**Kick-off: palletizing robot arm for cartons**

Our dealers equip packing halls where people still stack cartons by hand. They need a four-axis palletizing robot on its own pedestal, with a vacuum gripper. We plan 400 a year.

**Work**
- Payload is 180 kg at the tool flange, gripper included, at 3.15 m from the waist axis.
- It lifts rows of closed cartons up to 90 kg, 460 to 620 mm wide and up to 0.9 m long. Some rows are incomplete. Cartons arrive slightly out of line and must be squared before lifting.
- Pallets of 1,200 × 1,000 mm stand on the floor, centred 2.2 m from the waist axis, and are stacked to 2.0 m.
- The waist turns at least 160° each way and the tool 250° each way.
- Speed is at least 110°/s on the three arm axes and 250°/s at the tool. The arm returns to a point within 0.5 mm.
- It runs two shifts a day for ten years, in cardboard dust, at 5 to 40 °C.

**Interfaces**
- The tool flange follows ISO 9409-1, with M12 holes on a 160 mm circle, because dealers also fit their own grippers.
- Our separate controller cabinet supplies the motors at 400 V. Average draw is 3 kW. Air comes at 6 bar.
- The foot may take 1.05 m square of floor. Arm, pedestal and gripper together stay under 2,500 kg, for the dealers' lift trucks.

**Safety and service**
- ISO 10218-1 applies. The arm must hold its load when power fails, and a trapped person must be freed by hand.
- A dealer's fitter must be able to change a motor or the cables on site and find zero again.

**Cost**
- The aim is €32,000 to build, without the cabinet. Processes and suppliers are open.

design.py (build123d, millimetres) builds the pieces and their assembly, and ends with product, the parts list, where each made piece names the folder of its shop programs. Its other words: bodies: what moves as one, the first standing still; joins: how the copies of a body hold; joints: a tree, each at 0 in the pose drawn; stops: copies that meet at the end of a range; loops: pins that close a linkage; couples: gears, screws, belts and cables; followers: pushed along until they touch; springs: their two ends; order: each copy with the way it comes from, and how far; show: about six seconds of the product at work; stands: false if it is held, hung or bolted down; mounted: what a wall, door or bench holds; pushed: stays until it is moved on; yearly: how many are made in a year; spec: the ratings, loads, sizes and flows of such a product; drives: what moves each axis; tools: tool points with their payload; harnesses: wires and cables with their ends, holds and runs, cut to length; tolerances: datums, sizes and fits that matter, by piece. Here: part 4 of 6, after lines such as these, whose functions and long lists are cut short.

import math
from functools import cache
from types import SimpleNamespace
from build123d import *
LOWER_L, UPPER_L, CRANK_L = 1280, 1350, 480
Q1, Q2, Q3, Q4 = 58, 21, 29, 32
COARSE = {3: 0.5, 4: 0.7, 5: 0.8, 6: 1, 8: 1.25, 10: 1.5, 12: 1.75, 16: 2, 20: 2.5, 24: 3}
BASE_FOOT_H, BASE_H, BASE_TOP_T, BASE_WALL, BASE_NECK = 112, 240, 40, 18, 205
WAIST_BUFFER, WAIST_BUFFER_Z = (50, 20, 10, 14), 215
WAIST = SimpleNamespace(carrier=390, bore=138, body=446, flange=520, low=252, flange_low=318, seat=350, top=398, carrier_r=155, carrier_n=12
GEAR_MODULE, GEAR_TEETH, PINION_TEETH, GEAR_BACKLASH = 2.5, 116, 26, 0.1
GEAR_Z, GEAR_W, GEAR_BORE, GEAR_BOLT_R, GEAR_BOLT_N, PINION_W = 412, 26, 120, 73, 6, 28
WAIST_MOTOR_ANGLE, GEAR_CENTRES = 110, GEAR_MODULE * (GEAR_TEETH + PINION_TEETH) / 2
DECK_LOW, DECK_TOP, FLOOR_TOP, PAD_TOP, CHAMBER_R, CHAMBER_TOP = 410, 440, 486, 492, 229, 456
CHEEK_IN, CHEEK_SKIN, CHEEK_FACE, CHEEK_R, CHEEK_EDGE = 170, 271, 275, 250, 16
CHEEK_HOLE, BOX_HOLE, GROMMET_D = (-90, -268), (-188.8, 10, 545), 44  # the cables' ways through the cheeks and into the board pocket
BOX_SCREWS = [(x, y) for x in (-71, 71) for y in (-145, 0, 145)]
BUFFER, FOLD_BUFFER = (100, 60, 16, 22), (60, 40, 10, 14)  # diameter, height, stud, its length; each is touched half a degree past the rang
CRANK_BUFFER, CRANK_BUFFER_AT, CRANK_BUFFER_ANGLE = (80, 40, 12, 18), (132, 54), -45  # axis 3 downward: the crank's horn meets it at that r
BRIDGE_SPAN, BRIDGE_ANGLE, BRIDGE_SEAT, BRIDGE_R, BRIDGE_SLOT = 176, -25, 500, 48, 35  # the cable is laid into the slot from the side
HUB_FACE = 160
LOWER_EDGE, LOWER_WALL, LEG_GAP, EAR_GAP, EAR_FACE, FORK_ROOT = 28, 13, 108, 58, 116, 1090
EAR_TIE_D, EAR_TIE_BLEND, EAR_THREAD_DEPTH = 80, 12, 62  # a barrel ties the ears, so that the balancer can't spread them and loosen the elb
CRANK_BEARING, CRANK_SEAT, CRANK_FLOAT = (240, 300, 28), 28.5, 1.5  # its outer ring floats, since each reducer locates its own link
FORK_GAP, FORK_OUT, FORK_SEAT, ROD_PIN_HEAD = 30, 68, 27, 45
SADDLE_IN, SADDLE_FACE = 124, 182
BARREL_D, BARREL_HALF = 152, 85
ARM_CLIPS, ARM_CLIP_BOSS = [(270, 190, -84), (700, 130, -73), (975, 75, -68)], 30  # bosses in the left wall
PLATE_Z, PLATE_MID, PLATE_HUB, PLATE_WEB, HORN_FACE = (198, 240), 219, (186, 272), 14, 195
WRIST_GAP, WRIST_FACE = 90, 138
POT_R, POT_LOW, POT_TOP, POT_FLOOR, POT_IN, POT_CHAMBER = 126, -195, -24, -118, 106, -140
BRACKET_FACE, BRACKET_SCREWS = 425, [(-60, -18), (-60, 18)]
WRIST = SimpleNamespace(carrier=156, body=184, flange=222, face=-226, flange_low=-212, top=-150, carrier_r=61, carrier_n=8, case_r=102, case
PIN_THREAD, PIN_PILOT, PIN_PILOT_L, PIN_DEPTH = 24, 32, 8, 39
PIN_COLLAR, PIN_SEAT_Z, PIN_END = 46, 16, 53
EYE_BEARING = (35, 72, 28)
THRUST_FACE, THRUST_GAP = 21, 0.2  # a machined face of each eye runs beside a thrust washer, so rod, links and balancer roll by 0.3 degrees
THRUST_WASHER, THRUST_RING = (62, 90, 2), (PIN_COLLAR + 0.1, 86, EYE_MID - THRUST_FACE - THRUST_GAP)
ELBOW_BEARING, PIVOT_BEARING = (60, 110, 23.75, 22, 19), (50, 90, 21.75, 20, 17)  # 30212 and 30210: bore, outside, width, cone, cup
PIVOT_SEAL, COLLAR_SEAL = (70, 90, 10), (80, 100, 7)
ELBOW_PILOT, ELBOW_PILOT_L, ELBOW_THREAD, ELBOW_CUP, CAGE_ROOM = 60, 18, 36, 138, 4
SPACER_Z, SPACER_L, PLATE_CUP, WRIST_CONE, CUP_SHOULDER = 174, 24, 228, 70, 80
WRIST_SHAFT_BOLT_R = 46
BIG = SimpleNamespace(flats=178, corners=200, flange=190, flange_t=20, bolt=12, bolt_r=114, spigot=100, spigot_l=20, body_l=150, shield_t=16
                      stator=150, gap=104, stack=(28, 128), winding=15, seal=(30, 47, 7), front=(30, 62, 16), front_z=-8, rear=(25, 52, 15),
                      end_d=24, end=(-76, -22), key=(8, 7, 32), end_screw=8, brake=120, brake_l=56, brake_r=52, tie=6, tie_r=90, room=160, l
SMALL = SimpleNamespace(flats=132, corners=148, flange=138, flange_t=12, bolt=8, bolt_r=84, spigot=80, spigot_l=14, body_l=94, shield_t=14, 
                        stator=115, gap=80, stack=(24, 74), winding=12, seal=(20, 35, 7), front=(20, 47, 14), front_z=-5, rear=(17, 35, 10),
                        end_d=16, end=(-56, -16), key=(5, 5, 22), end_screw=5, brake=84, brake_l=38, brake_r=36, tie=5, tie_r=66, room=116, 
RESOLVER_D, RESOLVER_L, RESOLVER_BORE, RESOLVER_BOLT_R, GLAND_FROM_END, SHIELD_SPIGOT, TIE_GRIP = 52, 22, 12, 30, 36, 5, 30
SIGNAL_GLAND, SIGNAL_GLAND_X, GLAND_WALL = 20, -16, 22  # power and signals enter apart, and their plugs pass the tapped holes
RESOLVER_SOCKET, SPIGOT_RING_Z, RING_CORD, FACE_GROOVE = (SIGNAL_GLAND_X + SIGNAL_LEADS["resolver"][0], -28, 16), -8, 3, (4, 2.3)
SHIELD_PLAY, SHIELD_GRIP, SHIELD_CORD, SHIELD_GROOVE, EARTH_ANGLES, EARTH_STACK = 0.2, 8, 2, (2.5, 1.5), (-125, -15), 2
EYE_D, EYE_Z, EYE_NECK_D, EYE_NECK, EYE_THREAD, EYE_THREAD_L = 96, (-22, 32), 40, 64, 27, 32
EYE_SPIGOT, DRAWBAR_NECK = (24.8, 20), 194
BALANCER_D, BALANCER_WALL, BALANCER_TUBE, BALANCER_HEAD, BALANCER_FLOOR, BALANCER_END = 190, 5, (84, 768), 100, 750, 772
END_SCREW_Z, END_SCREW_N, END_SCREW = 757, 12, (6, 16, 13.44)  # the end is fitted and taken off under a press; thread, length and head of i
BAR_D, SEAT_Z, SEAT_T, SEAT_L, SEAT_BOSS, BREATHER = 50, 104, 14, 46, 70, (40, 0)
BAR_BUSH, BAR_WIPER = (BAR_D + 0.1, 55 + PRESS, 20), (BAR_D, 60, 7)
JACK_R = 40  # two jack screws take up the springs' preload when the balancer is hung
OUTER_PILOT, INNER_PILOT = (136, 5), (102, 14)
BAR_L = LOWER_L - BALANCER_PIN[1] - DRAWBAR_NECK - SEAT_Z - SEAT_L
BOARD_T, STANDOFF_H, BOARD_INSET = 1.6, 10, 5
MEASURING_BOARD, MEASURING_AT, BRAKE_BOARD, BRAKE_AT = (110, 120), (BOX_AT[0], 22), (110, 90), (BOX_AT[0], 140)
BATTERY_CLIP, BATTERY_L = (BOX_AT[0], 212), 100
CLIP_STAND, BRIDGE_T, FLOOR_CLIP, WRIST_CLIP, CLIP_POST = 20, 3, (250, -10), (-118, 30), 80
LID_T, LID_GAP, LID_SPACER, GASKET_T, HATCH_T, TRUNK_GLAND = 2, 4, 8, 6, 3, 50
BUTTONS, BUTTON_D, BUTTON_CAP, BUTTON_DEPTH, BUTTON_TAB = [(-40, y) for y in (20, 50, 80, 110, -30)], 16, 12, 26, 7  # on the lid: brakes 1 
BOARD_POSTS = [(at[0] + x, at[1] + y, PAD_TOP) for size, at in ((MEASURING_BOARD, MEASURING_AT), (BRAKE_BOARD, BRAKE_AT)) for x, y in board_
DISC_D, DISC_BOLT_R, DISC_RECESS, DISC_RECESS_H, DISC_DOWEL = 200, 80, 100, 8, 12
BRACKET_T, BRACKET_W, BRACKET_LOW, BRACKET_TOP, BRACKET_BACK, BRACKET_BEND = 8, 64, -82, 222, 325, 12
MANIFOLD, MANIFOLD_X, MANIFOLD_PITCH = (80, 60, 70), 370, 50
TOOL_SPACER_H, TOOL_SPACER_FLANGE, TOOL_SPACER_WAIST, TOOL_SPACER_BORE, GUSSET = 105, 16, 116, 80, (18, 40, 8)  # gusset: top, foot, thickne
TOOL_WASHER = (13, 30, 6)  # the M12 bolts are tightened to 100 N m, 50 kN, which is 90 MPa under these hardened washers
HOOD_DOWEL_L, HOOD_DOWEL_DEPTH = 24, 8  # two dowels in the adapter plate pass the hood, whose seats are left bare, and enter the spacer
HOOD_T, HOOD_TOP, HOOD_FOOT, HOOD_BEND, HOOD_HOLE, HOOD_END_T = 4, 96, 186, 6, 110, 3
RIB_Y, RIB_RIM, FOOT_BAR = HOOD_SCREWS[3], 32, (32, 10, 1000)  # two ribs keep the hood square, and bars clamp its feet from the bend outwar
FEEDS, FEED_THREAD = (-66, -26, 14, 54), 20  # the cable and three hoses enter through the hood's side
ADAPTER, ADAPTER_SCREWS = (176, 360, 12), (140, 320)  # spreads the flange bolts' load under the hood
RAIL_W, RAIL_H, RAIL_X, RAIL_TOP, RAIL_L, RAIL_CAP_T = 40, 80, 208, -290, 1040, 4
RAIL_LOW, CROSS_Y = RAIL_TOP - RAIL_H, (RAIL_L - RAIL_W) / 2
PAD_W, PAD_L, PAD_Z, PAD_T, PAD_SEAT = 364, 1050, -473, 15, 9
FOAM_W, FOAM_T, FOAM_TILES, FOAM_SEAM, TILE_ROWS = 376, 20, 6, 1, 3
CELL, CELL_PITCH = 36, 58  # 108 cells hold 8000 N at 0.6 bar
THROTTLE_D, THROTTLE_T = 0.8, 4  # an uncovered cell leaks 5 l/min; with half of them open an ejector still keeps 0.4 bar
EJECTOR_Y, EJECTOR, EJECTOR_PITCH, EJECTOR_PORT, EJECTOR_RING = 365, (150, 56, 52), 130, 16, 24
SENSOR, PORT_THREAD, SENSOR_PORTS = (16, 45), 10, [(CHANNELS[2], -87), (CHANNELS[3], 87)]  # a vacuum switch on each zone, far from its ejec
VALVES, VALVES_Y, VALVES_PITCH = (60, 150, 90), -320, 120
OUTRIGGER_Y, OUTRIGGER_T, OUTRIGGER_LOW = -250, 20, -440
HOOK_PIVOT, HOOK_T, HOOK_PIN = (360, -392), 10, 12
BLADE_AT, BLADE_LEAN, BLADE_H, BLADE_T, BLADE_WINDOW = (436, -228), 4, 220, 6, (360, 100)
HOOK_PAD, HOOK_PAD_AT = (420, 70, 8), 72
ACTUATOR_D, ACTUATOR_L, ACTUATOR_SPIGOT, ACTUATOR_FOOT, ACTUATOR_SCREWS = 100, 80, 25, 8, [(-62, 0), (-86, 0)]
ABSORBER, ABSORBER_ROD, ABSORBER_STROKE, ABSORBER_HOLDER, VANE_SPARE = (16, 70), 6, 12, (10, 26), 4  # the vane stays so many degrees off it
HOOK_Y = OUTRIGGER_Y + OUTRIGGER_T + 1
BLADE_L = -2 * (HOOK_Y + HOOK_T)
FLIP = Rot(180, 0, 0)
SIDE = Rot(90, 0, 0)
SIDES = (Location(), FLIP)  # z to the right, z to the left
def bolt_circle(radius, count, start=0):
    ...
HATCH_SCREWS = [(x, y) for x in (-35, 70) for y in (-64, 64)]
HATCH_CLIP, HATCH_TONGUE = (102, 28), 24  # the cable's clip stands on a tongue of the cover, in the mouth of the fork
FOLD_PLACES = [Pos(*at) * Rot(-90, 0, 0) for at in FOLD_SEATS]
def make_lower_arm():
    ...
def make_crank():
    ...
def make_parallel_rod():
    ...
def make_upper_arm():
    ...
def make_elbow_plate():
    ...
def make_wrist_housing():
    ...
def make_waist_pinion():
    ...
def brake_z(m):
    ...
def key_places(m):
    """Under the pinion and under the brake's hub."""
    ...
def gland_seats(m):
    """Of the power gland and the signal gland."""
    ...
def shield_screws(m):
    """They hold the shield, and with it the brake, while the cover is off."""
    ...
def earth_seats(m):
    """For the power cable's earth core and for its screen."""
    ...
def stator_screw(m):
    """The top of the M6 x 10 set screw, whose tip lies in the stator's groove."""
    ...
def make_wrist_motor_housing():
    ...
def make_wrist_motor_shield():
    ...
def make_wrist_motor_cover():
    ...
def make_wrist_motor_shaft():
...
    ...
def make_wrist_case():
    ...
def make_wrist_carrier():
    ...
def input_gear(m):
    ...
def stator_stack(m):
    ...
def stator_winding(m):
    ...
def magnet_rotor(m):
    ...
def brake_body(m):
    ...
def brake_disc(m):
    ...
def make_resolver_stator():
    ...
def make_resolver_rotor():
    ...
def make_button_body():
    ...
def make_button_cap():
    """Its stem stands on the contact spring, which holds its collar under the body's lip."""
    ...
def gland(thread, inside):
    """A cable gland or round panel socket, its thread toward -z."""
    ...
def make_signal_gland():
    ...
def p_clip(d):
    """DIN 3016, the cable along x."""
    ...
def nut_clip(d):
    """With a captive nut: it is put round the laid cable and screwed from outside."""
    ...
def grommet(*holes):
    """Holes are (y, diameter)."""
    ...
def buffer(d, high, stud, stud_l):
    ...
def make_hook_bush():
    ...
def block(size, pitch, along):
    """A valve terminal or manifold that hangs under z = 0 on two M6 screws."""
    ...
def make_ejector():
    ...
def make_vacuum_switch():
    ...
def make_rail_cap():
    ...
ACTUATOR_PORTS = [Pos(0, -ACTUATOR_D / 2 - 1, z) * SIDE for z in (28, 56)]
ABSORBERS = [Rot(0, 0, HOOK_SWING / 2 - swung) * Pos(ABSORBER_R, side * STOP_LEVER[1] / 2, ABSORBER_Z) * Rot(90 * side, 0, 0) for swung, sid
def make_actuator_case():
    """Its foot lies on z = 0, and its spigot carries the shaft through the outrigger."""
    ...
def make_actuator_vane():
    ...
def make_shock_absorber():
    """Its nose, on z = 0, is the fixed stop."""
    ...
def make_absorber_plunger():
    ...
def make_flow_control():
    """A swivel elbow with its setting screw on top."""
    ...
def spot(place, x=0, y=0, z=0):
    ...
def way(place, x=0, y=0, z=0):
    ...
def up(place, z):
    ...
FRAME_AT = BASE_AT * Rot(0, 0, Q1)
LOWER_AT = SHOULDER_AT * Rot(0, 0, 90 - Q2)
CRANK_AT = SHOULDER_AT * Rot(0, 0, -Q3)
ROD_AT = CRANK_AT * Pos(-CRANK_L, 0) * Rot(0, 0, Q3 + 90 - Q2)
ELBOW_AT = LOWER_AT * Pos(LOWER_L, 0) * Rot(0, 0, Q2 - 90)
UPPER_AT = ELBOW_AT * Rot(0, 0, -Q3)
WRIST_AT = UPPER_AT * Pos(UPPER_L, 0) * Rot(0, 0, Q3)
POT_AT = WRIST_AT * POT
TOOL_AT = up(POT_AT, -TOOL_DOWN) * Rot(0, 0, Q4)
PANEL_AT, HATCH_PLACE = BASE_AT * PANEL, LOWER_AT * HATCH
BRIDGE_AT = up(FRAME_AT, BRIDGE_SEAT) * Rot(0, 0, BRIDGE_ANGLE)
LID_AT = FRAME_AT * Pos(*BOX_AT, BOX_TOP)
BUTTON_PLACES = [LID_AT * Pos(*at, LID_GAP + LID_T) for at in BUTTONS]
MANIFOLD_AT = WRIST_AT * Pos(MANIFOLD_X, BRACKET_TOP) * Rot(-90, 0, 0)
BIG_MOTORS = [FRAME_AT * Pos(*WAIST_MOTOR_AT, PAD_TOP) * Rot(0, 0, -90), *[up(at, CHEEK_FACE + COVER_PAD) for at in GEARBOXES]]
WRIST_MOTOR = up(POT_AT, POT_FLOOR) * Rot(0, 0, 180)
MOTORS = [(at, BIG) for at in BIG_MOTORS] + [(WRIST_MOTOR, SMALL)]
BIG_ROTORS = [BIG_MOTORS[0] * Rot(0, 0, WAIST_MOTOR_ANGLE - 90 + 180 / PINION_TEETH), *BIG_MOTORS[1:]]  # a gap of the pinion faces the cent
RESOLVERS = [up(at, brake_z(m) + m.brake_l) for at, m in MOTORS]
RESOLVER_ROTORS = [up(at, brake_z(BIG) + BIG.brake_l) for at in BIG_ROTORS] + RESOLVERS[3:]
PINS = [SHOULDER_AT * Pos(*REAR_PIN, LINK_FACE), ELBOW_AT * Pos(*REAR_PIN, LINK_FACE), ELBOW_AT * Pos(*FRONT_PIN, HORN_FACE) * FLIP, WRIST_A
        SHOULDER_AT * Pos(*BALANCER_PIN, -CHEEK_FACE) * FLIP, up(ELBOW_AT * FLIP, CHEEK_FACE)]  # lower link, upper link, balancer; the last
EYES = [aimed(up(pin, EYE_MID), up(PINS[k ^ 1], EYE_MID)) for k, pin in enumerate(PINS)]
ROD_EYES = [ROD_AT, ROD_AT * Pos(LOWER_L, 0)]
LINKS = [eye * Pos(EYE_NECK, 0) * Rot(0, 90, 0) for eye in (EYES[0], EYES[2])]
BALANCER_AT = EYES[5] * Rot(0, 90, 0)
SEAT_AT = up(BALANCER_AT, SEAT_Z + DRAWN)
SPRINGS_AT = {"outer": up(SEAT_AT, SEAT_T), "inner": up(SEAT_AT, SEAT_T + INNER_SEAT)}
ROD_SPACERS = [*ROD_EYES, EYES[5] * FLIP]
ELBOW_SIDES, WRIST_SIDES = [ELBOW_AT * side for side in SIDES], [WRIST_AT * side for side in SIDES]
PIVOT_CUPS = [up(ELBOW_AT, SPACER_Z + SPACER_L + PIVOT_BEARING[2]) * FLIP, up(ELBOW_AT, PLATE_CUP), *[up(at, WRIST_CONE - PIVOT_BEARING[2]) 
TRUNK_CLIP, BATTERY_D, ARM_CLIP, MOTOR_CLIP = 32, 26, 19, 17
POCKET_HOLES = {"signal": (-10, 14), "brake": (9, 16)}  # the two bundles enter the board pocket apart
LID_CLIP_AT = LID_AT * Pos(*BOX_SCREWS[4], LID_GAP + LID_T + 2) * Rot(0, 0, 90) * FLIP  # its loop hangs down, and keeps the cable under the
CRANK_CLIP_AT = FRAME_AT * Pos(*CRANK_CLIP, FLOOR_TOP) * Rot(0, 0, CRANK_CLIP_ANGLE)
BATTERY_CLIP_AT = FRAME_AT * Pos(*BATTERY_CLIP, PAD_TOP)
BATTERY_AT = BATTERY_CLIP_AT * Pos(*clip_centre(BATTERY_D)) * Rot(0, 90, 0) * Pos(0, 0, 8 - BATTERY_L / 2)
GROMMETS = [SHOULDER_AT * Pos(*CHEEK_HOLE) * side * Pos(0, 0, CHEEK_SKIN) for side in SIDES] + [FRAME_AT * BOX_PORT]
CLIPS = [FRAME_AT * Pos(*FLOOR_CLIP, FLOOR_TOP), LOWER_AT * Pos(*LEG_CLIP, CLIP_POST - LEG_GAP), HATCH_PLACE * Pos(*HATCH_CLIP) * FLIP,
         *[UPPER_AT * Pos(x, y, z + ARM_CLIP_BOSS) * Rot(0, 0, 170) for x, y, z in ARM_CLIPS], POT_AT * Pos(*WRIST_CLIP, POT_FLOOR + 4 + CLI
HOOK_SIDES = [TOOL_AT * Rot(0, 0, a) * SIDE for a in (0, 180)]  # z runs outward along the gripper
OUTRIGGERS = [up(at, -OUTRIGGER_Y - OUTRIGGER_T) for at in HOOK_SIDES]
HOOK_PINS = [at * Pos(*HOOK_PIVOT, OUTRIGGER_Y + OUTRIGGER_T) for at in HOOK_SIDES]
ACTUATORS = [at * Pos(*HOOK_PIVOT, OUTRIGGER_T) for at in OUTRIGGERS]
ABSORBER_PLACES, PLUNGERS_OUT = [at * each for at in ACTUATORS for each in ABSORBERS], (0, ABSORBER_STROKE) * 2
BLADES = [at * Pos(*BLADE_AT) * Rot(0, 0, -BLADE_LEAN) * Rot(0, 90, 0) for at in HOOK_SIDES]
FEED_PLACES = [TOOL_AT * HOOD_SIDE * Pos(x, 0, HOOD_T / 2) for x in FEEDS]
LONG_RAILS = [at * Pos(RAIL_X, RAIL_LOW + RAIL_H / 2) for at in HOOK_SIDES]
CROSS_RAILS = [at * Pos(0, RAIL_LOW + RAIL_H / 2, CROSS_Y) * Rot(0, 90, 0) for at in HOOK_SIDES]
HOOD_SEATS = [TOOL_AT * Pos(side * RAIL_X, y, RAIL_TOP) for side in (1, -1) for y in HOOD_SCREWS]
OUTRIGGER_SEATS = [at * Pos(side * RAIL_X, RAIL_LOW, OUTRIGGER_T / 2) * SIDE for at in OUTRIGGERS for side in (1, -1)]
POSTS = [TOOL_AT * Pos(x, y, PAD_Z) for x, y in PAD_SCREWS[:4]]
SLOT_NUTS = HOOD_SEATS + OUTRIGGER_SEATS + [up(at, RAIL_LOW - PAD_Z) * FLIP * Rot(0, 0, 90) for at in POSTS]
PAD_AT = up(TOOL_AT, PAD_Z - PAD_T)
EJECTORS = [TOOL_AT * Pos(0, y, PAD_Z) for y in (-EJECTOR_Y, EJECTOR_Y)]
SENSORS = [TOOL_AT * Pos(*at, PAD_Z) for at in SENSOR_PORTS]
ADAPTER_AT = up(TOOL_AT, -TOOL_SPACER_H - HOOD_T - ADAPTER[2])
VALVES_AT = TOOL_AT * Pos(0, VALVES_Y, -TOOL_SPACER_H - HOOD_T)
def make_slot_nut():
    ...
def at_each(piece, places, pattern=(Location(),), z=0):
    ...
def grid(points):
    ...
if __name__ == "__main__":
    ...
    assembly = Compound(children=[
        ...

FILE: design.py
        *at_each(o_ring(BIG.room + 3.5, SHIELD_CORD), BIG_MOTORS, z=brake_z(BIG) - SHIELD_GROOVE[1] / 2),  # Motor cover O-ring
        *at_each(brake_body(BIG), BIG_MOTORS, z=brake_z(BIG)),  # Motor brake
        *at_each(brake_disc(BIG), BIG_ROTORS, z=brake_z(BIG)),  # Motor brake disc
        *at_each(parallel_key(BIG), BIG_ROTORS, key_places(BIG)),  # Motor key
        *at_each(plain(8.4, 30, 4), BIG_MOTORS, [FLIP], 2 - BIG.end[0]),  # Motor end washer
        *at_each(cap_screw(8, 20), BIG_MOTORS, [FLIP], 6 - BIG.end[0]),  # Motor end screw
        *at_each(cap_screw(5, 70), BIG_MOTORS, bolt_circle(BIG.brake_r, 3, 90), brake_z(BIG) + BIG.brake_l),  # Motor brake screw
        *at_each(cap_screw(BIG.tie, 60), BIG_MOTORS, bolt_circle(BIG.tie_r, 4, 45), brake_z(BIG) + TIE_GRIP),  # Motor tie screw
        *at_each(cap_screw(BIG.bolt, 35), BIG_MOTORS, bolt_circle(BIG.bolt_r, 4, 45), BIG.flange_t),  # Motor bolt
        up(BIG_ROTORS[0], BIG.end[0] - 2) * make_waist_pinion(),  # Waist pinion-1

        WRIST_MOTOR * make_wrist_motor_housing(),  # Wrist motor housing-1
        WRIST_MOTOR * make_wrist_motor_shield(),  # Wrist motor shield-1
        WRIST_MOTOR * make_wrist_motor_cover(),  # Wrist motor cover-1
        WRIST_MOTOR * make_wrist_motor_shaft(),  # Wrist motor shaft-1
        WRIST_MOTOR * stator_stack(SMALL),  # Wrist motor stator-1
        WRIST_MOTOR * stator_winding(SMALL),  # Wrist motor winding-1
        WRIST_MOTOR * magnet_rotor(SMALL),  # Wrist motor rotor-1
        up(WRIST_MOTOR, SMALL.front_z) * outer_ring(*SMALL.front),  # Wrist motor front bearing outer ring-1
        up(WRIST_MOTOR, SMALL.front_z) * inner_ring(*SMALL.front),  # Wrist motor front bearing inner ring-1
        up(WRIST_MOTOR, SMALL.body_l - SHIELD_SPIGOT) * outer_ring(*SMALL.rear),  # Wrist motor rear bearing outer ring-1
        up(WRIST_MOTOR, SMALL.body_l - SHIELD_SPIGOT) * inner_ring(*SMALL.rear),  # Wrist motor rear bearing inner ring-1
        up(WRIST_MOTOR * FLIP, SMALL.spigot_l - 8) * lip_seal(*SMALL.seal),  # Wrist motor seal-1
        up(WRIST_MOTOR, SPIGOT_RING_Z) * spigot_ring(SMALL.spigot),  # Wrist motor O-ring-1
        up(WRIST_MOTOR, SMALL.body_l - SHIELD_SPIGOT + SMALL.rear[2]) * plain(*SMALL.wave),  # Wrist motor wave washer-1
        up(WRIST_MOTOR, brake_z(SMALL) - SHIELD_GROOVE[1] / 2) * o_ring(SMALL.room + 3.5, SHIELD_CORD),  # Wrist motor cover O-ring-1
        up(WRIST_MOTOR, brake_z(SMALL)) * brake_body(SMALL),  # Wrist motor brake-1
        up(WRIST_MOTOR, brake_z(SMALL)) * brake_disc(SMALL),  # Wrist motor brake disc-1
        *at_each(parallel_key(SMALL), [WRIST_MOTOR], key_places(SMALL)),  # Wrist motor key
        up(WRIST_MOTOR * FLIP, 2 - SMALL.end[0]) * plain(5.3, 20, 3),  # Wrist motor end washer-1
        up(WRIST_MOTOR * FLIP, 5 - SMALL.end[0]) * cap_screw(5, 14),  # Wrist motor end screw-1
        *at_each(cap_screw(5, 50), [WRIST_MOTOR], bolt_circle(SMALL.brake_r, 3, 90), brake_z(SMALL) + SMALL.brake_l),  # Wrist motor brake screw
        *at_each(cap_screw(SMALL.tie, 55), [WRIST_MOTOR], bolt_circle(SMALL.tie_r, 4, 45), brake_z(SMALL) + TIE_GRIP),  # Wrist motor tie screw
        *at_each(cap_screw(SMALL.bolt, 25), [WRIST_MOTOR], bolt_circle(SMALL.bolt_r, 4, 45), SMALL.flange_t),  # Wrist motor bolt
        *at_each(cap_screw(5, 16), [up(at * each, m.body_l + SHIELD_GRIP) for at, m in MOTORS for each in shield_screws(m)]),  # Shield screw
        *at_each(cap_screw(4, 8), [at * seat for at, m in MOTORS for seat in earth_seats(m)], z=EARTH_STACK),  # Shield earth screw
        *at_each(make_resolver_stator(), RESOLVERS),  # Resolver stator
        *at_each(make_resolver_rotor(), RESOLVER_ROTORS, z=2),  # Resolver rotor
        *at_each(plain(4.3, 16, 1.5), RESOLVERS, z=RESOLVER_L - 2),  # Resolver washer
        *at_each(cap_screw(4, 10), RESOLVERS, z=RESOLVER_L - 0.5),  # Resolver end screw
        *at_each(cap_screw(3, 10), RESOLVERS, bolt_circle(RESOLVER_BOLT_R, 2), 3),  # Resolver screw
        *at_each(set_screw(6, 10), [at * stator_screw(m) for at, m in MOTORS]),  # Stator screw
        *at_each(gland(BIG.gland, BIG.cable), BIG_MOTORS, gland_seats(BIG)[:1]),  # Cable gland
        WRIST_MOTOR * gland_seats(SMALL)[0] * gland(SMALL.gland, SMALL.cable),  # Wrist cable gland-1
        *at_each(make_signal_gland(), [at * gland_seats(m)[1] for at, m in MOTORS]),  # Signal gland

        LOWER_AT * make_lower_arm(),  # Lower arm-1
        HATCH_PLACE * make_hatch_cover(),  # Hatch cover-1
        *at_each(cap_screw(5, 10), [HATCH_PLACE], grid(HATCH_SCREWS), HATCH_T),  # Hatch screw
        *at_each(buffer(*FOLD_BUFFER), [LOWER_AT], FOLD_PLACES),  # Fold buffer
        CRANK_AT * make_crank(),  # Crank-1
        up(CRANK_AT, HUB_FACE - CRANK_SEAT) * outer_ring(*CRANK_BEARING),  # Crank bearing outer ring-1
        up(CRANK_AT, HUB_FACE - CRANK_SEAT) * inner_ring(*CRANK_BEARING),  # Crank bearing inner ring-1
        ROD_AT * make_parallel_rod(),  # Parallel rod-1
        *at_each(make_rod_pin(), ROD_EYES),  # Rod pin
        *at_each(make_rod_spacer(), ROD_SPACERS),  # Rod spacer
        *at_each(plain(*THRUST_WASHER), ROD_SPACERS, z=THRUST_FACE + THRUST_GAP),  # Thrust washer

        UPPER_AT * make_upper_arm(),  # Upper arm-1
        ELBOW_SIDES[0] * make_right_elbow_shaft(),  # Right elbow shaft-1
        ELBOW_SIDES[1] * make_left_elbow_shaft(),  # Left elbow shaft-1
        *at_each(taper_cup(*ELBOW_BEARING), ELBOW_SIDES, z=ELBOW_CUP),  # Elbow bearing cup
        *at_each(taper_cone(*ELBOW_BEARING), ELBOW_SIDES, z=ELBOW_CUP),  # Elbow bearing cone
        *at_each(lock_nut(55, 75, 11), ELBOW_SIDES, z=ELBOW_CUP + ELBOW_BEARING[2]),  # Elbow nut
        *at_each(lip_seal(PIVOT_SEAL[0], ELBOW_BEARING[1], 8), ELBOW_SIDES, [FLIP], -SADDLE_FACE),  # Elbow seal
        *at_each(make_seal_sleeve(), [up(at, SPACER_Z) for at in ELBOW_SIDES] + [up(WRIST_SIDES[1], WRIST_CONE + z) for z in (0, SPACER_L)]),  # Seal sleeve
        *at_each(lip_seal(*COLLAR_SEAL), ELBOW_SIDES, z=SADDLE_IN + 2),  # Collar seal
        *at_each(lip_seal(*PIVOT_SEAL), [up(ELBOW_AT, PLATE_HUB[0] + 1)] + [up(at, BARREL_HALF - 1) * FLIP for at in WRIST_SIDES]),  # Pivot seal

        *at_each(taper_cup(*PIVOT_BEARING), PIVOT_CUPS),  # Pivot bearing cup
        *at_each(taper_cone(*PIVOT_BEARING), PIVOT_CUPS),  # Pivot bearing cone
        *at_each(lock_nut(45, 65, 10), [up(ELBOW_AT, PLATE_CUP + PIVOT_BEARING[2]), up(WRIST_SIDES[1], WRIST_CONE + 2 * SPACER_L)]),  # Pivot nut
        ELBOW_AT * make_elbow_plate(),  # Elbow plate-1
        *at_each(end_cap(PIVOT_BEARING[1], 8), [up(ELBOW_AT, PLATE_HUB[1]), up(WRIST_SIDES[1], WRIST_FACE)], z=-8),  # Plate cap

        *at_each(make_link_pin(), PINS[:5]),  # Link pin
        *at_each(make_thrust_ring(), PINS[:5]),  # Thrust ring
        *at_each(make_link_eye(), EYES[:4]),  # Link eye
        EYES[5] * make_balancer_eye(),  # Balancer eye-1
        EYES[4] * make_drawbar_eye(),  # Drawbar eye-1
        LINKS[0] * make_lower_link(),  # Lower link-1
        LINKS[1] * make_upper_link(),  # Upper link-1
        *at_each(outer_ring(*EYE_BEARING), EYES + ROD_EYES, z=-EYE_BEARING[2] / 2),  # Eye bearing outer ring
        *at_each(inner_ring(*EYE_BEARING), EYES + ROD_EYES, z=-EYE_BEARING[2] / 2),  # Eye bearing inner ring
        *at_each(make_circlip(), EYES + ROD_EYES, z=EYE_BEARING[2] / 2),  # Circlip
        *at_each(lock_nut(30, 45, 7), EYES, z=EYE_BEARING[2] / 2),  # Eye nut
        *at_each(end_cap(EYE_BEARING[1], 7), EYES, z=EYE_Z[1] - 7),  # Eye cap

        BALANCER_AT * make_balancer_tube(),  # Balancer tube-1
        BALANCER_AT * make_balancer_head(),  # Balancer head-1
        up(BALANCER_AT, BALANCER_FLOOR) * make_balancer_end(),  # Balancer end-1
        *at_each(countersunk_screw(*END_SCREW), [BALANCER_AT], END_SCREWS),  # Balancer end screw
        up(BALANCER_AT, BALANCER_FLOOR - LINER_L) * make_balancer_liner(),  # Balancer liner-1
        up(BALANCER_AT, BALANCER_END - BAR_WIPER[2] - BAR_BUSH[2]) * plain(*BAR_BUSH),  # Drawbar bush-1
        up(BALANCER_AT, BALANCER_END - BAR_WIPER[2]) * lip_seal(*BAR_WIPER),  # Drawbar wiper-1
        SEAT_AT * make_spring_seat(),  # Spring seat-1
        up(SEAT_AT, SEAT_T + OUTER_PILOT[1]) * make_spring_guide(),  # Spring guide-1
        *at_each(set_screw(12, 35), [up(BALANCER_AT, EYE_NECK) * FLIP], bolt_circle(JACK_R, 2)),  # Jack screw
        up(SEAT_AT, 21) * FLIP * cap_screw(20, 55),  # Seat bolt-1
        up(SEAT_AT, SEAT_L) * make_drawbar(),  # Drawbar-1
        SPRINGS_AT["outer"] * make_outer_spring(),  # Outer spring-1
        SPRINGS_AT["inner"] * make_inner_spring(),  # Inner spring-1

        WRIST_AT * make_wrist_housing(),  # Wrist housing-1
        WRIST_AT * make_wrist_shaft(),  # Wrist shaft-1
        *at_each(cap_screw(6, 18), [WRIST_AT], bolt_circle(WRIST_SHAFT_BOLT_R, 4, 45), WRIST_FACE + 7),  # Wrist shaft screw
        POT_AT * make_wrist_case(),  # Wrist reducer case-1
        POT_AT * Rot(0, 0, Q4) * make_wrist_carrier(),  # Wrist reducer carrier-1
        WRIST_MOTOR * input_gear(SMALL),  # Wrist reducer input gear-1
        up(POT_AT, POT_LOW - SPIGOT_RING_Z) * spigot_ring(WRIST.body),  # Wrist O-ring-1
        *at_each(cap_screw(8, 30), [up(POT_AT, WRIST.flange_low) * FLIP], bolt_circle(WRIST.case_r, WRIST.case_n, 15)),  # Wrist case bolt
        TOOL_AT * make_tool_disc(),  # Tool disc-1
        *at_each(cap_screw(8, 30), [up(TOOL_AT, 10) * FLIP], bolt_circle(WRIST.carrier_r, WRIST.carrier_n, 22.5)),  # Disc bolt
        TOOL_AT * Pos(DISC_BOLT_R, 0, -12) * plain(0, DISC_DOWEL, 30),  # Disc dowel-1

        *at_each(standoff(3, 5.5, STANDOFF_H), [FRAME_AT], grid(BOARD_POSTS)),  # Board standoff
        FRAME_AT * Pos(*MEASURING_AT, PAD_TOP + STANDOFF_H) * Rot(0, 0, 180) * make_measuring_board(),  # Measuring board-1
        FRAME_AT * Pos(*BRAKE_AT, PAD_TOP + STANDOFF_H) * make_brake_board(),  # Brake board-1
        *at_each(cap_screw(3, 8), [FRAME_AT], grid(BOARD_POSTS), STANDOFF_H + BOARD_T),  # Board screw
        BATTERY_CLIP_AT * p_clip(BATTERY_D),  # Battery clip-1
        BATTERY_AT * plain(0, BATTERY_D, BATTERY_L),  # Battery-1
        up(LID_AT, (LID_GAP - GASKET_T) / 2) * make_pocket_gasket(),  # Pocket gasket-1
        *at_each(plain(5.3, LID_SPACER, LID_GAP), [LID_AT], grid(BOX_SCREWS)),  # Lid spacer
        up(LID_AT, LID_GAP) * make_pocket_lid(),  # Pocket lid-1
        *at_each(make_button_body(), BUTTON_PLACES),  # Release button body
        *at_each(make_button_cap(), BUTTON_PLACES),  # Release button
        *at_each(hex_nut(BUTTON_D, 19, 3), BUTTON_PLACES, [FLIP], LID_T),  # Release button nut
        *at_each(cap_screw(5, 16), [LID_AT * Pos(*at, LID_GAP + LID_T) for at in BOX_SCREWS if at != BOX_SCREWS[4]] + [LID_CLIP_AT * FLIP]),  # Lid screw
        *at_each(p_clip(MOTOR_CLIP), [LID_CLIP_AT, CRANK_CLIP_AT]),  # Small clip
        *at_each(grommet((0, MOTOR_CLIP)), GROMMETS[:2]),  # Grommet
        GROMMETS[2] * grommet(*POCKET_HOLES.values()),  # Pocket grommet-1
        up(CLIPS[6], -CLIP_STAND) * standoff(6, 10, CLIP_STAND),  # Short standoff-1
        up(CLIPS[1], -CLIP_POST) * standoff(6, 13, CLIP_POST),  # Long standoff-1
        BRIDGE_AT * make_cable_bridge(),  # Cable bridge-1
        BRIDGE_AT * FLIP * gland(TRUNK_GLAND, TRUNK_CLIP),  # Trunk gland-1
        up(BRIDGE_AT, BRIDGE_T) * hex_nut(TRUNK_GLAND, 60, 5),  # Gland nut-1
        *at_each(p_clip(ARM_CLIP), CLIPS[:2] + CLIPS[6:]),  # Cable clip
        *at_each(nut_clip(ARM_CLIP), CLIPS[2:6]),  # Arm clip
        *at_each(cap_screw(6, 12), [up(BRIDGE_AT * at, BRIDGE_T) for at in bolt_circle(BRIDGE_SPAN / 2, 2)] + [up(at, 2) for at in (BATTERY_CLIP_AT, *CLIPS[:2], CLIPS[6], CRANK_CLIP_AT)]),  # Clip screw
        HATCH_PLACE * Pos(*HATCH_CLIP, HATCH_T) * cap_screw(6, 12),  # Hatch clip screw-1
        *at_each(cap_screw(6, 40), [UPPER_AT * Pos(*at) * FLIP for at in ARM_CLIPS]),  # Arm clip screw

        WRIST_AT * make_hose_bracket(),  # Hose bracket-1
        WRIST_AT * Pos(BRACKET_FACE + BRACKET_T, BRACKET_TOP + BRACKET_T, BRACKET_W / 2) * make_bracket_gusset(),  # Bracket gusset-1
        *at_each(cap_screw(8, 20), [WRIST_AT * Plane.YZ.location], grid(BRACKET_SCREWS), BRACKET_FACE + BRACKET_T),  # Bracket screw
        MANIFOLD_AT * block(MANIFOLD, MANIFOLD_PITCH, 0),  # Manifold-1
        *at_each(cap_screw(6, 16), [up(MANIFOLD_AT, BRACKET_T) * at for at in bolt_circle(MANIFOLD_PITCH / 2, 2)] + [up(VALVES_AT, HOOD_T) * at for at in bolt_circle(VALVES_PITCH / 2, 2, 90)]),  # Block screw
        TOOL_AT * make_tool_spacer(),  # Tool spacer-1
        *at_each(make_spacer_gusset(), [up(TOOL_AT, TOOL_SPACER_FLANGE - TOOL_SPACER_H)], [at * SIDE for at in bolt_circle(TOOL_SPACER_WAIST / 2, 6)], -GUSSET[2] / 2),  # Spacer gusset
        *at_each(cap_screw(12, 40), [TOOL_AT * FLIP], TOOL_BOLTS, TOOL_SPACER_FLANGE + TOOL_WASHER[2]),  # Spacer bolt
        TOOL_AT * make_hood(),  # Hood-1
        *at_each(make_hood_end(), HOOK_SIDES, z=RAIL_L / 2 - HOOD_END_T),  # Hood end
        *at_each(make_hood_rib(), HOOK_SIDES, z=RIB_Y - HOOD_T / 2),  # Hood rib
        FEED_PLACES[0] * gland(FEED_THREAD, 0),  # Hood socket-1
        *at_each(gland(FEED_THREAD, 6), FEED_PLACES[1:]),  # Hood fitting
        *at_each(hex_nut(FEED_THREAD, 24, 4), FEED_PLACES, [FLIP], HOOD_T),  # Fitting nut
        ADAPTER_AT * make_adapter_plate(),  # Adapter plate-1
        *at_each(cap_screw(8, 16), [TOOL_AT], GridLocations(*ADAPTER_SCREWS, 2, 2).locations, -TOOL_SPACER_H),  # Adapter screw
        *at_each(plain(0, DISC_DOWEL, HOOD_DOWEL_L), [ADAPTER_AT], HOOD_DOWELS),  # Hood dowel
        *at_each(plain(*TOOL_WASHER), [ADAPTER_AT * FLIP, up(TOOL_AT * FLIP, TOOL_SPACER_FLANGE), up(TOOL_AT, TOOL_SPACER_FLANGE - TOOL_SPACER_H)], TOOL_BOLTS),  # Gripper washer
        *at_each(cap_screw(12, 65), [ADAPTER_AT * FLIP], TOOL_BOLTS, TOOL_WASHER[2]),  # Gripper bolt
        *at_each(hex_nut(12, 18, 10.8, 3.6), [TOOL_AT], TOOL_BOLTS, TOOL_SPACER_FLANGE - TOOL_SPACER_H + TOOL_WASHER[2]),  # Gripper nut
        VALVES_AT * block(VALVES, VALVES_PITCH, 90),  # Valve terminal-1
        *at_each(make_long_rail(), LONG_RAILS),  # Long rail
        *at_each(make_cross_rail(), CROSS_RAILS),  # Cross rail
        *at_each(make_rail_cap(), LONG_RAILS, SIDES, RAIL_L / 2),  # Rail cap
        *at_each(cap_screw(8, 45), LONG_RAILS, RAIL_JOINTS, -13),  # Rail screw
        *at_each(make_slot_nut(), SLOT_NUTS),  # Slot nut
        *at_each(make_foot_bar(), HOOK_SIDES, [Pos(RAIL_X, RAIL_TOP + HOOD_T + FOOT_BAR[1] / 2)]),  # Foot bar
        *at_each(cap_screw(8, 25), HOOD_SEATS, z=HOOD_T + FOOT_BAR[1]),  # Hood screw
        *at_each(make_outrigger(), OUTRIGGERS),  # Outrigger
        *at_each(cap_screw(8, 50), OUTRIGGER_SEATS, z=RAIL_LOW - OUTRIGGER_SEAT),  # Outrigger screw
        *at_each(make_pad_post(), POSTS),  # Pad post
        PAD_AT * make_suction_plate(),  # Suction plate-1
        *at_each(cap_screw(8, 120), [up(PAD_AT, PAD_SEAT)], [Pos(*at) * FLIP for at in PAD_SCREWS[:4]]),  # Post screw
        *at_each(cap_screw(8, 25), [up(PAD_AT, PAD_SEAT)], [Pos(*at) * FLIP for at in PAD_SCREWS[4:]]),  # Plate screw
        up(PAD_AT, -THROTTLE_T) * make_throttle_plate(),  # Throttle plate-1
        *at_each(make_suction_foam(), [PAD_AT], GridLocations(0, TILE_ROWS * CELL_PITCH, 1, FOAM_TILES).locations, -THROTTLE_T - FOAM_T),  # Suction foam
        *at_each(make_ejector(), EJECTORS),  # Ejector
        *at_each(face_ring(EJECTOR_RING), EJECTORS, z=FACE_GROOVE[1] / 2),  # Ejector O-ring
        *at_each(cap_screw(5, 20), EJECTORS, GridLocations(EJECTOR_PITCH, 36, 2, 2).locations, 8),  # Ejector screw
        *at_each(make_vacuum_switch(), SENSORS),  # Vacuum switch
        *at_each(make_hook_cheek(), HOOK_SIDES, z=HOOK_Y),  # Hook cheek
        *at_each(make_hook_drive_cheek(), HOOK_SIDES, z=BLADE_L / 2),  # Hook drive cheek
        *at_each(make_hook_blade(), BLADES, z=-BLADE_T / 2),  # Hook blade
        *at_each(make_hook_pad(), BLADES, [Pos(0, HOOK_PAD_AT)], BLADE_T / 2),  # Hook pad
        *at_each(make_hook_bush(), HOOK_PINS, z=1),  # Hook bush
        *at_each(shoulder_screw(12, 16), HOOK_PINS),  # Hook pin
        *at_each(make_actuator_case(), ACTUATORS),  # Hook actuator case
        *at_each(make_actuator_vane(), ACTUATORS),  # Hook actuator vane
        *at_each(make_shock_absorber(), ABSORBER_PLACES),  # Shock absorber
        *at_each(make_absorber_plunger(), map(up, ABSORBER_PLACES, PLUNGERS_OUT)),  # Shock absorber plunger
        *at_each(hex_nut(ABSORBER[0], 19, 6), ABSORBER_PLACES, [FLIP], ABSORBER_HOLDER[1]),  # Absorber nut
        *at_each(make_flow_control(), ACTUATORS, ACTUATOR_PORTS),  # Flow control
        *at_each(cap_screw(8, 25), ACTUATORS, grid(ACTUATOR_SCREWS), ACTUATOR_FOOT),  # Actuator screw
        *at_each(plain(5.3, 20, 3), ACTUATORS, [FLIP], OUTRIGGER_T + HOOK_T + 1),  # Hook end washer
        *at_each(cap_screw(5, 14), ACTUATORS, [FLIP], OUTRIGGER_T + HOOK_T + 4),  # Hook end screw
    ])


# ---------------------------------------------------------------- the product

ORANGE, BLUE = "#e0561a paint", "#1f4fb4 plastic"
STEEL, TUBE_STEEL, CAST_STEEL, PROFILE = "steel C45", "structural steel S355", "cast steel", "aluminium 6063-T6"
IRON, CAST_ALU, PLATE, SHAFT, ALU, ALU_SHEET = "ductile iron", "aluminium A356", "mild steel S235", "alloy steel 42CrMo4", "aluminium 6061-T6", "aluminium 5052-H32"
ROD_STEEL, ACETAL = "hardened shaft steel", "acetal (POM)"


def thread(d, start, end, pitch=None, male=False, place=Location()):
    return {"male": male, "d": d, "pitch": pitch or COARSE[d], "from": spot(place, z=start), "to": spot(place, z=end)}


def made(material, finish, *names, threads=()):
    return {name: {"folder": name.lower().replace(" ", "_"), "material": material, "finish": finish, **({"threads": threads} if threads else {})} for name in names}


def unit(sold_as, parts, finish="steel", material="steel", threads=None):
    """The parts of one bought unit, each with its grams."""
    return {name: {"bought": sold_as, "material": material, "finish": finish, "grams": grams, **({"threads": threads} if threads else {})} for name, grams in parts.items()}


def bearing(sold_as, name, grams, rings=("outer ring", "inner ring")):
    return unit(sold_as, {f"{name} {rings[0]}": round(0.6 * grams), f"{name} {rings[1]}": round(0.4 * grams)}, "ground steel", "bearing steel 100Cr6")


def rubber(sold_as, name, grams, threads=None):
    return unit(sold_as, {name: grams}, "black rubber", "rubber NBR", threads)


def one(*names, k=1):
    return [f"{name}-{k}" for name in names]


def some(name, *numbers):
    return [f"{name}-{k}" for k in numbers]


def batch(name, count, k=1):
    """The k-th set of so many copies."""
    return some(name, *range((k - 1) * count + 1, k * count + 1))


def put(copies, place=None, travel=0, **toward):
    return {"put": copies, **({"from": way(place, **toward or {"z": 1}), "travel": travel} if place else {})}


def led(copies, place, *moves):
    """Copies that come along several straight moves, given from their seat outward."""
    return {"put": copies, "path": [spot(Location((0, 0, 0), place.orientation), *move) for move in moves]}


def group(name, *steps):
    return {"group": name, "steps": list(steps)}


# Reducer, motor and tool bolts are grade 12.9. Every screw is set with thread locker, but for the earth screws and those with a lock washer or lock nut.
SCREWS = {"Shield screw": (5, 16), "Shield earth screw": (4, 8), "Adapter screw": (8, 16), "Tray screw": (6, 16), "Resolver end screw": (4, 10), "Spacer bolt": (12, 40), "Actuator screw": (8, 25),
          "Panel screw": (6, 16), "Socket screw": (4, 10), "Earth screw": (6, 8), "Tunnel clip screw": (6, 30), "Tube screw": (5, 16), "Waist carrier bolt": (16, 70), "Waist case bolt": (12, 55),
          "Gear screw": (8, 35), "Shoulder case bolt": (12, 45), "Shoulder carrier bolt": (16, 110), "Cover bolt": (10, 30), "Motor end screw": (8, 20), "Motor brake screw": (5, 70),
          "Motor tie screw": (6, 60), "Motor bolt": (12, 35), "Wrist motor end screw": (5, 14), "Wrist motor brake screw": (5, 50), "Wrist motor tie screw": (5, 55), "Wrist motor bolt": (8, 25),
          "Resolver screw": (3, 10), "Hatch screw": (5, 10), "Seat bolt": (20, 55), "Wrist shaft screw": (6, 18), "Wrist case bolt": (8, 30), "Disc bolt": (8, 30), "Board screw": (3, 8),
          "Lid screw": (5, 16), "Clip screw": (6, 12), "Arm clip screw": (6, 40), "Bracket screw": (8, 20), "Block screw": (6, 16), "Gripper bolt": (12, 65), "Rail screw": (8, 45),
          "Hood screw": (8, 25), "Outrigger screw": (8, 50), "Post screw": (8, 120), "Plate screw": (8, 25), "Ejector screw": (5, 20), "Hook end screw": (5, 14), "Hatch clip screw": (6, 12)}
WAIST_REDUCER = "hollow cycloidal reducer with main bearings and seals, flange 520, 37.33:1, 4900 N m, 12250 N m peak"
SHOULDER_REDUCER = "cycloidal reducer with main bearings and seals, flange 390, 183:1, 5390 N m, 13475 N m peak"
WRIST_REDUCER = "cycloidal reducer with main bearings and seals, flange 222, 81:1, 784 N m, 1960 N m peak"
BIG_KIT = "frameless servo motor 150 x 100, 400 V, 1.5 N m/A, 35 N m at stall, 88 N m peak, to 4000 rpm, with thermistor"
SMALL_KIT = "frameless servo motor 115 x 50, 400 V, 1.5 N m/A, 8.2 N m at stall, 23 N m peak, to 4100 rpm, with thermistor"
ACTUATOR = "pneumatic vane actuator with stop lever and two shock absorber holders, 190 degrees, 20 N m at 6 bar"
SHOCK_ABSORBER = "self-adjusting hydraulic shock absorber M16 x 1 with fixed stop, stroke 12, 25 J"
BUTTON = "panel push button 16 mm, momentary, flush, 24 V 3 A"
NUT_THREAD = thread(30, PIN_SEAT_Z + EYE_BEARING[2], PIN_END, 1.5, True)
ELBOW_THREADS = [thread(ELBOW_THREAD, *elbow_shaft_root()[0][1:], 2, True), thread(55, *elbow_shaft_root()[-1][1:], 2, True)]


def socket_thread(place):
    return thread(PIN_THREAD, -PIN_PILOT_L - 1, -PIN_DEPTH - 4, 2, place=place)


FORK_THREAD = [thread(PIN_THREAD, FORK_SEAT + 12, FORK_OUT, 2, place=Pos(-CRANK_L, 0))]

PIECES = {
    **made(PLATE, ORANGE, "Pedestal foot", "Pedestal wall", "Pedestal corner", "Pedestal top", "Connector panel", "Pocket lid", "Hatch cover", "Balancer head", "Balancer end"),
    **made(TUBE_STEEL, ORANGE, "Lower link", "Upper link", "Balancer tube"),
    **made(ACETAL, "black plastic", "Glide tray", "Tray rim", "Thrust ring", "Balancer liner", "Spring guide"),
    **made(PLATE, "zinc steel", "Cable bridge"),
    **made(IRON, ORANGE, "Base", "Gearbox cover", "Parallel rod"),
    **made(IRON, ORANGE, "Frame", threads=[socket_thread(FRAME_AT.inverse() * PINS[k]) for k in (0, 4)]),
    **made(IRON, ORANGE, "Lower arm", threads=[thread(ELBOW_THREAD, EAR_FACE - EAR_THREAD_DEPTH, EAR_FACE - ELBOW_PILOT_L, 2, place=Pos(LOWER_L, 0) * side) for side in SIDES]),
    **made(IRON, ORANGE, "Crank", "Upper arm", threads=FORK_THREAD),
    **made(IRON, ORANGE, "Wrist housing", threads=[socket_thread(WRIST_AT.inverse() * PINS[3])]),
    **made(CAST_STEEL, ORANGE, "Link eye", "Balancer eye"),
    **made(CAST_STEEL, ORANGE, "Drawbar eye", threads=[thread(EYE_THREAD, DRAWBAR_NECK + 4, DRAWBAR_NECK + EYE_THREAD_L, 2, True, Rot(0, 90, 0))]),
    **made(CAST_ALU, ORANGE, "Elbow plate", threads=[socket_thread(ELBOW_AT.inverse() * PINS[k]) for k in (1, 2)]),
    **made(CAST_ALU, ORANGE, "Motor housing", "Motor cover", "Wrist motor housing", "Wrist motor cover"),
    **made(ALU, ORANGE, "Motor shield", "Wrist motor shield"),
    **made(STEEL, "steel", "Motor shaft", "Wrist motor shaft", "Cable tube", "Gear spacer", "Spring seat"),
    **made(STEEL, "blackened steel", "Tool disc", "Seal sleeve", "Rod spacer"),
    **made(TUBE_STEEL, "blackened steel", "Stop pin"),
    **made(ROD_STEEL, "chrome", "Drawbar", threads=[thread(EYE_THREAD, BAR_L, BAR_L - EYE_THREAD_L - 4, 2)]),
    **made(SHAFT, "blackened steel", "Link pin", threads=[thread(PIN_THREAD, -PIN_DEPTH, -PIN_PILOT_L - 4, 2, True), NUT_THREAD]),
    **made(SHAFT, ORANGE, "Rod pin", threads=[thread(PIN_THREAD, FORK_SEAT + 15, FORK_OUT, 2, True)]),
    **made(SHAFT, "blackened steel", "Right elbow shaft", threads=[*ELBOW_THREADS, thread(45, 0, 12, 1.5, True, Pos(0, 0, PLATE_CUP + PIVOT_BEARING[2]))]),
    **made(SHAFT, ORANGE, "Left elbow shaft", threads=[*ELBOW_THREADS, thread(30, PIN_SEAT_Z + EYE_BEARING[2], PIN_END, 1.5, True, Pos(0, 0, CHEEK_FACE))]),
    **made(SHAFT, ORANGE, "Wrist shaft", threads=[thread(45, 0, -12, 1.5, True, Pos(0, 0, -WRIST_CONE - 2 * SPACER_L))]),
    **made("spring steel", "blackened steel", "Outer spring", "Inner spring"),
    **made("FR4", "green", "Measuring board", "Brake board"),
    **made("foam", "black rubber", "Pocket gasket"),  # closed-cell EPDM
    **made(ALU_SHEET, "#e8eaea paint", "Hood", "Hood end", "Hood rib", "Hook cheek", "Hook drive cheek", "Hook blade", "Hose bracket", "Bracket gusset"),
    **made("rubber", "light grey rubber", "Hook pad"),
    **made(ALU, "aluminium", "Outrigger", "Pad post", "Suction plate", "Throttle plate", "Adapter plate", "Foot bar", "Tool spacer", "Spacer gusset"),

    **made(PROFILE, "aluminium", "Long rail", "Cross rail"),
    **made("foam", BLUE, "Suction foam"),

    **{name: {"bought": f"ISO4762 M{d}x{length}", "finish": ORANGE if name in ("Cover bolt", "Motor bolt", "Wrist shaft screw", "Hatch screw") else "zinc steel"} for name, (d, length) in SCREWS.items()},
    **unit("socket cap screw M24 x 110, grade 8.8", {"Base bolt": 525}, "zinc steel", threads=[thread(24, 0, -110, male=True)]),
    "Balancer end screw": {"bought": "ISO10642 M6x16", "finish": ORANGE},
    "Gripper nut": {"bought": "ISO7040 M12"},
    "Jack screw": {"bought": "ISO4026 M12x35"},
    "Stator screw": {"bought": "ISO4026 M6x10"},
    **unit("hardened heavy washer DIN 7349 13 x 30 x 6, 300 HV", {"Gripper washer": 27}, "zinc steel"),
    **unit("spacer sleeve 5.3 x 8 x 4", {"Lid spacer": 1}, "zinc steel"), **unit("spacer sleeve 6.3 x 8 x 6", {"Tray sleeve": 1}, "zinc steel"),
    **unit("wave spring washer 51.6 x 43.5 x 0.6, 100 N", {"Motor wave washer": 3}), **unit("wave spring washer 34.6 x 29 x 0.4, 60 N", {"Wrist motor wave washer": 1}),
    **unit("hardened pull dowel ISO 8735 20 m6 x 80", {"Stop pivot": 185}), **unit("shim ring DIN 988 20 x 28 x 1.4", {"Stop shim": 3}),
    **unit("PTFE-lined steel thrust washer 62 x 90 x 2", {"Thrust washer": 50}, "bronze"),
    "Base dowel": {"bought": "ISO2338 16x45"},
    "Disc dowel": {"bought": "ISO2338 12x30"},
    "Hood dowel": {"bought": f"ISO2338 {DISC_DOWEL}x{HOOD_DOWEL_L}"},
    **{name: piece for kind, teeth, grams in (("Centre gear", GEAR_TEETH, 11000), ("Waist pinion", PINION_TEETH, 810)) for name, piece in unit(
        f"spur gear from the waist reducer's maker, module {GEAR_MODULE}, {teeth} teeth, case-hardened, flanks and faces ground to grade 5", {kind: grams}, "ground steel", "case-hardening steel 16MnCr5").items()},
    **unit(WAIST_REDUCER, {"Waist reducer case": 56000}, ORANGE),
    **unit(WAIST_REDUCER, {"Waist reducer carrier": 98000}, threads=[thread(16, BASE_H, BASE_H + 34, place=at) for at in bolt_circle(WAIST.carrier_r, WAIST.carrier_n)]),
    **unit(WAIST_REDUCER, {"Waist reducer input": 6000}, threads=[thread(8, GEAR_Z, GEAR_Z - 12, place=at) for at in bolt_circle(GEAR_BOLT_R, GEAR_BOLT_N, WAIST_MOTOR_ANGLE)]),
    **unit(SHOULDER_REDUCER, {"Shoulder reducer case": 26500, "Shoulder reducer carrier": 39000, "Shoulder reducer input gear": 290}),
    **unit(WRIST_REDUCER, {"Wrist reducer case": 6200}, "blackened steel"),
    **unit(WRIST_REDUCER, {"Wrist reducer input gear": 100}),
    **unit(WRIST_REDUCER, {"Wrist reducer carrier": 7000}, threads=[thread(8, WRIST.face, WRIST.face + 20, place=at) for at in bolt_circle(WRIST.carrier_r, WRIST.carrier_n, 22.5)]),
    **unit(BIG_KIT, {"Motor stator": 5700, "Motor rotor": 5100}), **unit(BIG_KIT, {"Motor winding": 2200}, "copper", "copper"),
    **unit(SMALL_KIT, {"Wrist motor stator": 1350, "Wrist motor rotor": 1500}), **unit(SMALL_KIT, {"Wrist motor winding": 800}, "copper", "copper"),
    **unit("two-disc spring-applied holding brake 70 N m, 24 V 24 W, bore 24", {"Motor brake": 3100, "Motor brake disc": 450}, "zinc steel"),
    **unit("spring-applied brake 10 N m, 24 V 14 W, bore 16", {"Wrist motor brake": 950, "Wrist motor brake disc": 190}, "zinc steel"),
    **unit("resolver size 21, 2 to 7 V, 10 kHz, bore 12", {"Resolver stator": 170, "Resolver rotor": 80}, "brass"),
    **bearing("ball bearing 6206-2RS", "Motor front bearing", 200), **bearing("ball bearing 6205-2RS", "Motor rear bearing", 130),
    **bearing("ball bearing 6204-2RS", "Wrist motor front bearing", 105), **bearing("ball bearing 6003-2RS", "Wrist motor rear bearing", 40),
    **bearing("thin-section ball bearing 61824", "Gear bearing", 620), **bearing("thin-section ball bearing 61848, sealed", "Crank bearing", 4500),
    **bearing("sealed spherical roller bearing 35 x 72 x 28", "Eye bearing", 520),
    **bearing("taper roller bearing 30212, 60 x 110 x 23.75", "Elbow bearing", 880, ("cone", "cup")), **bearing("taper roller bearing 30210, 50 x 90 x 21.75", "Pivot bearing", 540, ("cone", "cup")),
    **unit("lock nut KM6", {"Eye nut": 43}, threads=[thread(30, 0, 7, 1.5)]), **unit("lock nut KM9", {"Pivot nut": 120}, threads=[thread(45, 0, 10, 1.5)]),
    **unit("lock nut KM11", {"Elbow nut": 160}, threads=[thread(55, 0, 11, 2)]),
    "Circlip": {"bought": "bore circlip DIN 472 72 x 2.5", "material": "spring steel", "finish": "blackened steel", "grams": 20, "flexible": True},
    **unit("parallel key DIN 6885 A 8 x 7 x 32", {"Motor key": 13}), **unit("parallel key DIN 6885 A 5 x 5 x 22", {"Wrist motor key": 4}),
    **unit("shaft end washer 8.4 x 30 x 4", {"Motor end washer": 20}), **unit("shaft end washer 5.3 x 20 x 3", {"Wrist motor end washer": 7, "Hook end washer": 7}),
    **unit("shaft end washer 4.3 x 16 x 1.5", {"Resolver washer": 2}),
    **rubber("rotary shaft seal 100 x 120 x 12, type A, nbr", "Waist seal", 60), **rubber("rotary shaft seal 70 x 90 x 10, type A, nbr", "Pivot seal", 40),
    **rubber("rotary shaft seal 70 x 110 x 8, type A, nbr", "Elbow seal", 50), **rubber("rotary shaft seal 30 x 47 x 7, type A, nbr", "Motor seal", 13),
    **rubber("rotary shaft seal 20 x 35 x 7, type A, nbr", "Wrist motor seal", 8), **rubber("rotary shaft seal 80 x 100 x 7, type A, nbr", "Collar seal", 35),
    **rubber("rod wiper 50 x 60 x 7, metal-cased, nbr", "Drawbar wiper", 14),
    **{name: piece for where, size, grams in (("Cover", "405 x 3", 11), ("Motor", "94 x 3", 3), ("Tube", "94 x 3", 3), ("Wrist motor", "74 x 3", 2), ("Waist", "435 x 3", 12), ("Shoulder", "310 x 3", 9),
                                              ("Wrist", "177 x 3", 5), ("Carrier", "225 x 3", 6), ("Ejector", "25 x 3", 1), ("Motor cover", "163 x 2", 2), ("Wrist motor cover", "119 x 2", 1.5))
       for name, piece in rubber(f"O-ring {size}", f"{where} O-ring", grams).items()},
    **unit("sealing end cap VK 72 x 7", {"Eye cap": 25}, ORANGE, "rubber NBR"), **unit("sealing end cap VK 90 x 8", {"Plate cap": 40}, ORANGE, "rubber NBR"),
    **rubber(f"split rubber cable grommet {GROMMET_D} x {MOTOR_CLIP}", "Grommet", 25), **rubber(f"split rubber cable grommet {GROMMET_D}, two holes", "Pocket grommet", 25),
    **{name: piece for kind, (d, high, stud, stud_l), grams in (("Buffer", BUFFER, 720), ("Fold buffer", FOLD_BUFFER, 180), ("Crank buffer", CRANK_BUFFER, 320), ("Waist buffer", WAIST_BUFFER, 70)) for name, piece in unit(
        f"solid polyurethane buffer {d} x {high}, 95 Shore A, M{stud} stud", {kind: grams}, "black rubber", "TPU", [thread(stud, 0, -stud_l, male=True)]).items()},
    **unit("taper screw plug DIN906 M16x1.5, with sealant", {"Oil plug": 12}, "blackened steel", threads=[thread(16, 0, -10, 1.5, True)]),
    **unit("wrapped PTFE-lined dry bush 50 x 55 x 20", {"Drawbar bush": 60}, "bronze", "bronze"),
    **unit("modular heavy-duty panel socket, 690 V, 12 poles of 40 A and 17 of 10 A, with a first-make earth frame and screen clamps", {"Power socket": 260}, "grey paint", "aluminium"),
    **unit("M23 panel socket, 12 poles", {"Signal socket": 80}, "nickel", "brass", [thread(25, 0, -9, 1.5, True)]),
    **unit("bulkhead push-in fitting, tube 10", {"Air inlet": 60, "Hood fitting": 60}, "nickel", "brass", [thread(FEED_THREAD, 0, -9, 1.5, True)]),
    **unit("M12 bulkhead feed-through, 5 poles, screened", {"Hood socket": 55}, "nickel", "brass", [thread(FEED_THREAD, 0, -9, 1.5, True)]),
    **{name: piece for kind, m, grams in (("Wrist cable gland", SMALL, 60), ("Cable gland", BIG, 110)) for name, piece in unit(
        f"EMC cable gland M{m.gland}x1.5, IP68, with screen spring and reducing insert for a cable of {m.cable}", {kind: grams}, "nickel", "brass", [thread(m.gland, 0, -9, 1.5, True)]).items()},
    **unit("cable gland M20x1.5, IP68, with two-hole insert", {"Signal gland": 36}, "nickel", "brass", [thread(SIGNAL_GLAND, 0, -9, 1.5, True)]),
    **unit("split cable gland M50x1.5, as strain relief on the sleeved trunk", {"Trunk gland": 330}, "nickel", "brass", [thread(TRUNK_GLAND, 0, -9, 1.5, True)]),
    **unit("split hex lock nut M50x1.5", {"Gland nut": 48}, "nickel", "brass", [thread(TRUNK_GLAND, 0, 5, 1.5)]), **unit("hex lock nut M20x1.5", {"Fitting nut": 6}, "nickel", "brass", [thread(FEED_THREAD, 0, 4, 1.5)]),
    **{name: piece for kind, d, grams in (("Battery clip", BATTERY_D, 20), ("Cable clip", ARM_CLIP, 17), ("Small clip", MOTOR_CLIP, 15)) for name, piece in unit(
        f"rubber-lined P-clip {d} x 15", {kind: grams}, "zinc steel").items()},
    **{name: piece for kind, d, grams in (("Large clip", TRUNK_CLIP, 27), ("Arm clip", ARM_CLIP, 20)) for name, piece in unit(
        f"rubber-lined P-clip {d} x 15 with captive M6 thread", {kind: grams}, "zinc steel", threads=[thread(6, 2, 7.2)]).items()},
    **unit(BUTTON, {"Release button body": 14}, "stainless steel", threads=[thread(BUTTON_D, 0, -15, 1, True)]), **unit(BUTTON, {"Release button": 2}, "stainless steel"),
    **unit("hex panel nut M16x1", {"Release button nut": 2.5}, "nickel", "brass", [thread(BUTTON_D, 0, 3, 1)]),
    **{name: piece for post, d, high, grams in (("Board standoff", 3, STANDOFF_H, 2), ("Short standoff", 6, CLIP_STAND, 13), ("Long standoff", 6, CLIP_POST, 90)) for name, piece in unit(
        f"hexagon standoff M{d} x {high}, male and female", {post: grams}, "zinc steel", threads=[thread(d, 0, -2 * d, male=True), thread(d, high, high - 2.5 * d)]).items()},
    **unit("lithium battery, two ER26500 cells in a stick, 7.2 V 9 Ah, with leads", {"Battery": 106}, "purple plastic"),
    **unit("air manifold with M12 junction box", {"Manifold": 750}, "dark grey paint", "aluminium", [thread(6, 0, -14, place=at) for at in bolt_circle(MANIFOLD_PITCH / 2, 2)]),
    **unit("valve terminal, 24 V IO-Link, two 5/2 valves behind a check valve, two normally open 3/2 valves for suction, two 2/2 valves for blow-off, supply pressure switch, two M8 inputs", {"Valve terminal": 1400}, "dark grey paint", "aluminium", [thread(6, 0, -14, place=at) for at in bolt_circle(VALVES_PITCH / 2, 2, 90)]),
    **unit("multi-stage vacuum ejector with non-return valve and blow-off port, 6 bar, 700 l/min", {"Ejector": 700}, "black plastic", "aluminium"),
    **unit("electronic vacuum switch M10x1 with sealing ring, 0 to -1 bar, 24 V PNP, M8 plug", {"Vacuum switch": 40}, "stainless steel", threads=[thread(PORT_THREAD, 0, -6, 1, True)]),
    **unit("one-way flow control elbow M10x1, meter-out, tube 6", {"Flow control": 25}, "nickel", "brass", [thread(PORT_THREAD, 0, -6, 1, True)]),
    **unit(SHOCK_ABSORBER, {"Shock absorber": 70}, "blackened steel", threads=[thread(ABSORBER[0], 0, -ABSORBER[1], 1, True)]), **unit(SHOCK_ABSORBER, {"Shock absorber plunger": 9}),
    **unit("hex lock nut M16x1", {"Absorber nut": 5}, "zinc steel", threads=[thread(ABSORBER[0], 0, 6, 1)]),
    **unit(ACTUATOR, {"Hook actuator case": 1200}, "aluminium", "aluminium", [*[thread(ABSORBER[0], -ABSORBER_HOLDER[0], -ABSORBER_HOLDER[1], 1, place=at) for at in ABSORBERS],
                                                                              *[thread(PORT_THREAD, 0, -7, 1, place=at) for at in ACTUATOR_PORTS]]),
    **unit(ACTUATOR, {"Hook actuator vane": 420}, threads=[thread(5, 0, 14, place=Pos(0, 0, -OUTRIGGER_T - HOOK_T - 0.5))]),
    **unit("flanged plain bush 12 x 14 x 11", {"Hook bush": 5}, "bronze", "bronze"),
    **unit("shoulder screw 12 x 12, M10 x 16", {"Hook pin": 34}, "blackened steel", threads=[thread(10, 0, -16, male=True)]),
    **unit("roll-in slot nut, slot 8, M8", {"Slot nut": 12}, "zinc steel", threads=[thread(8, -4.3, -11)]),
    **unit("end cap for profile 40 x 80", {"Rail cap": 18}, "black plastic", "PA6"),
}
for brake, sizes in (("Motor brake", BIG), ("Wrist motor brake", SMALL)):
    PIECES[brake]["threads"] = [thread(3, sizes.brake_l, sizes.brake_l - 8, place=at) for at in bolt_circle(RESOLVER_BOLT_R, 2)]


def of_motor(axis, *names, count=1):
    """The copies of those motor parts that belong to an axis."""
    return [copy for name in names for copy in (batch(f"Motor {name}", count, axis) if axis < 4 else batch(f"Wrist motor {name}", count))]


PINIONS = {1: "Waist pinion-1", 2: "Shoulder reducer input gear-1", 3: "Shoulder reducer input gear-2", 4: "Wrist reducer input gear-1"}
GLANDS = dict(enumerate(batch("Cable gland", 3) + one("Wrist cable gland"), 1))
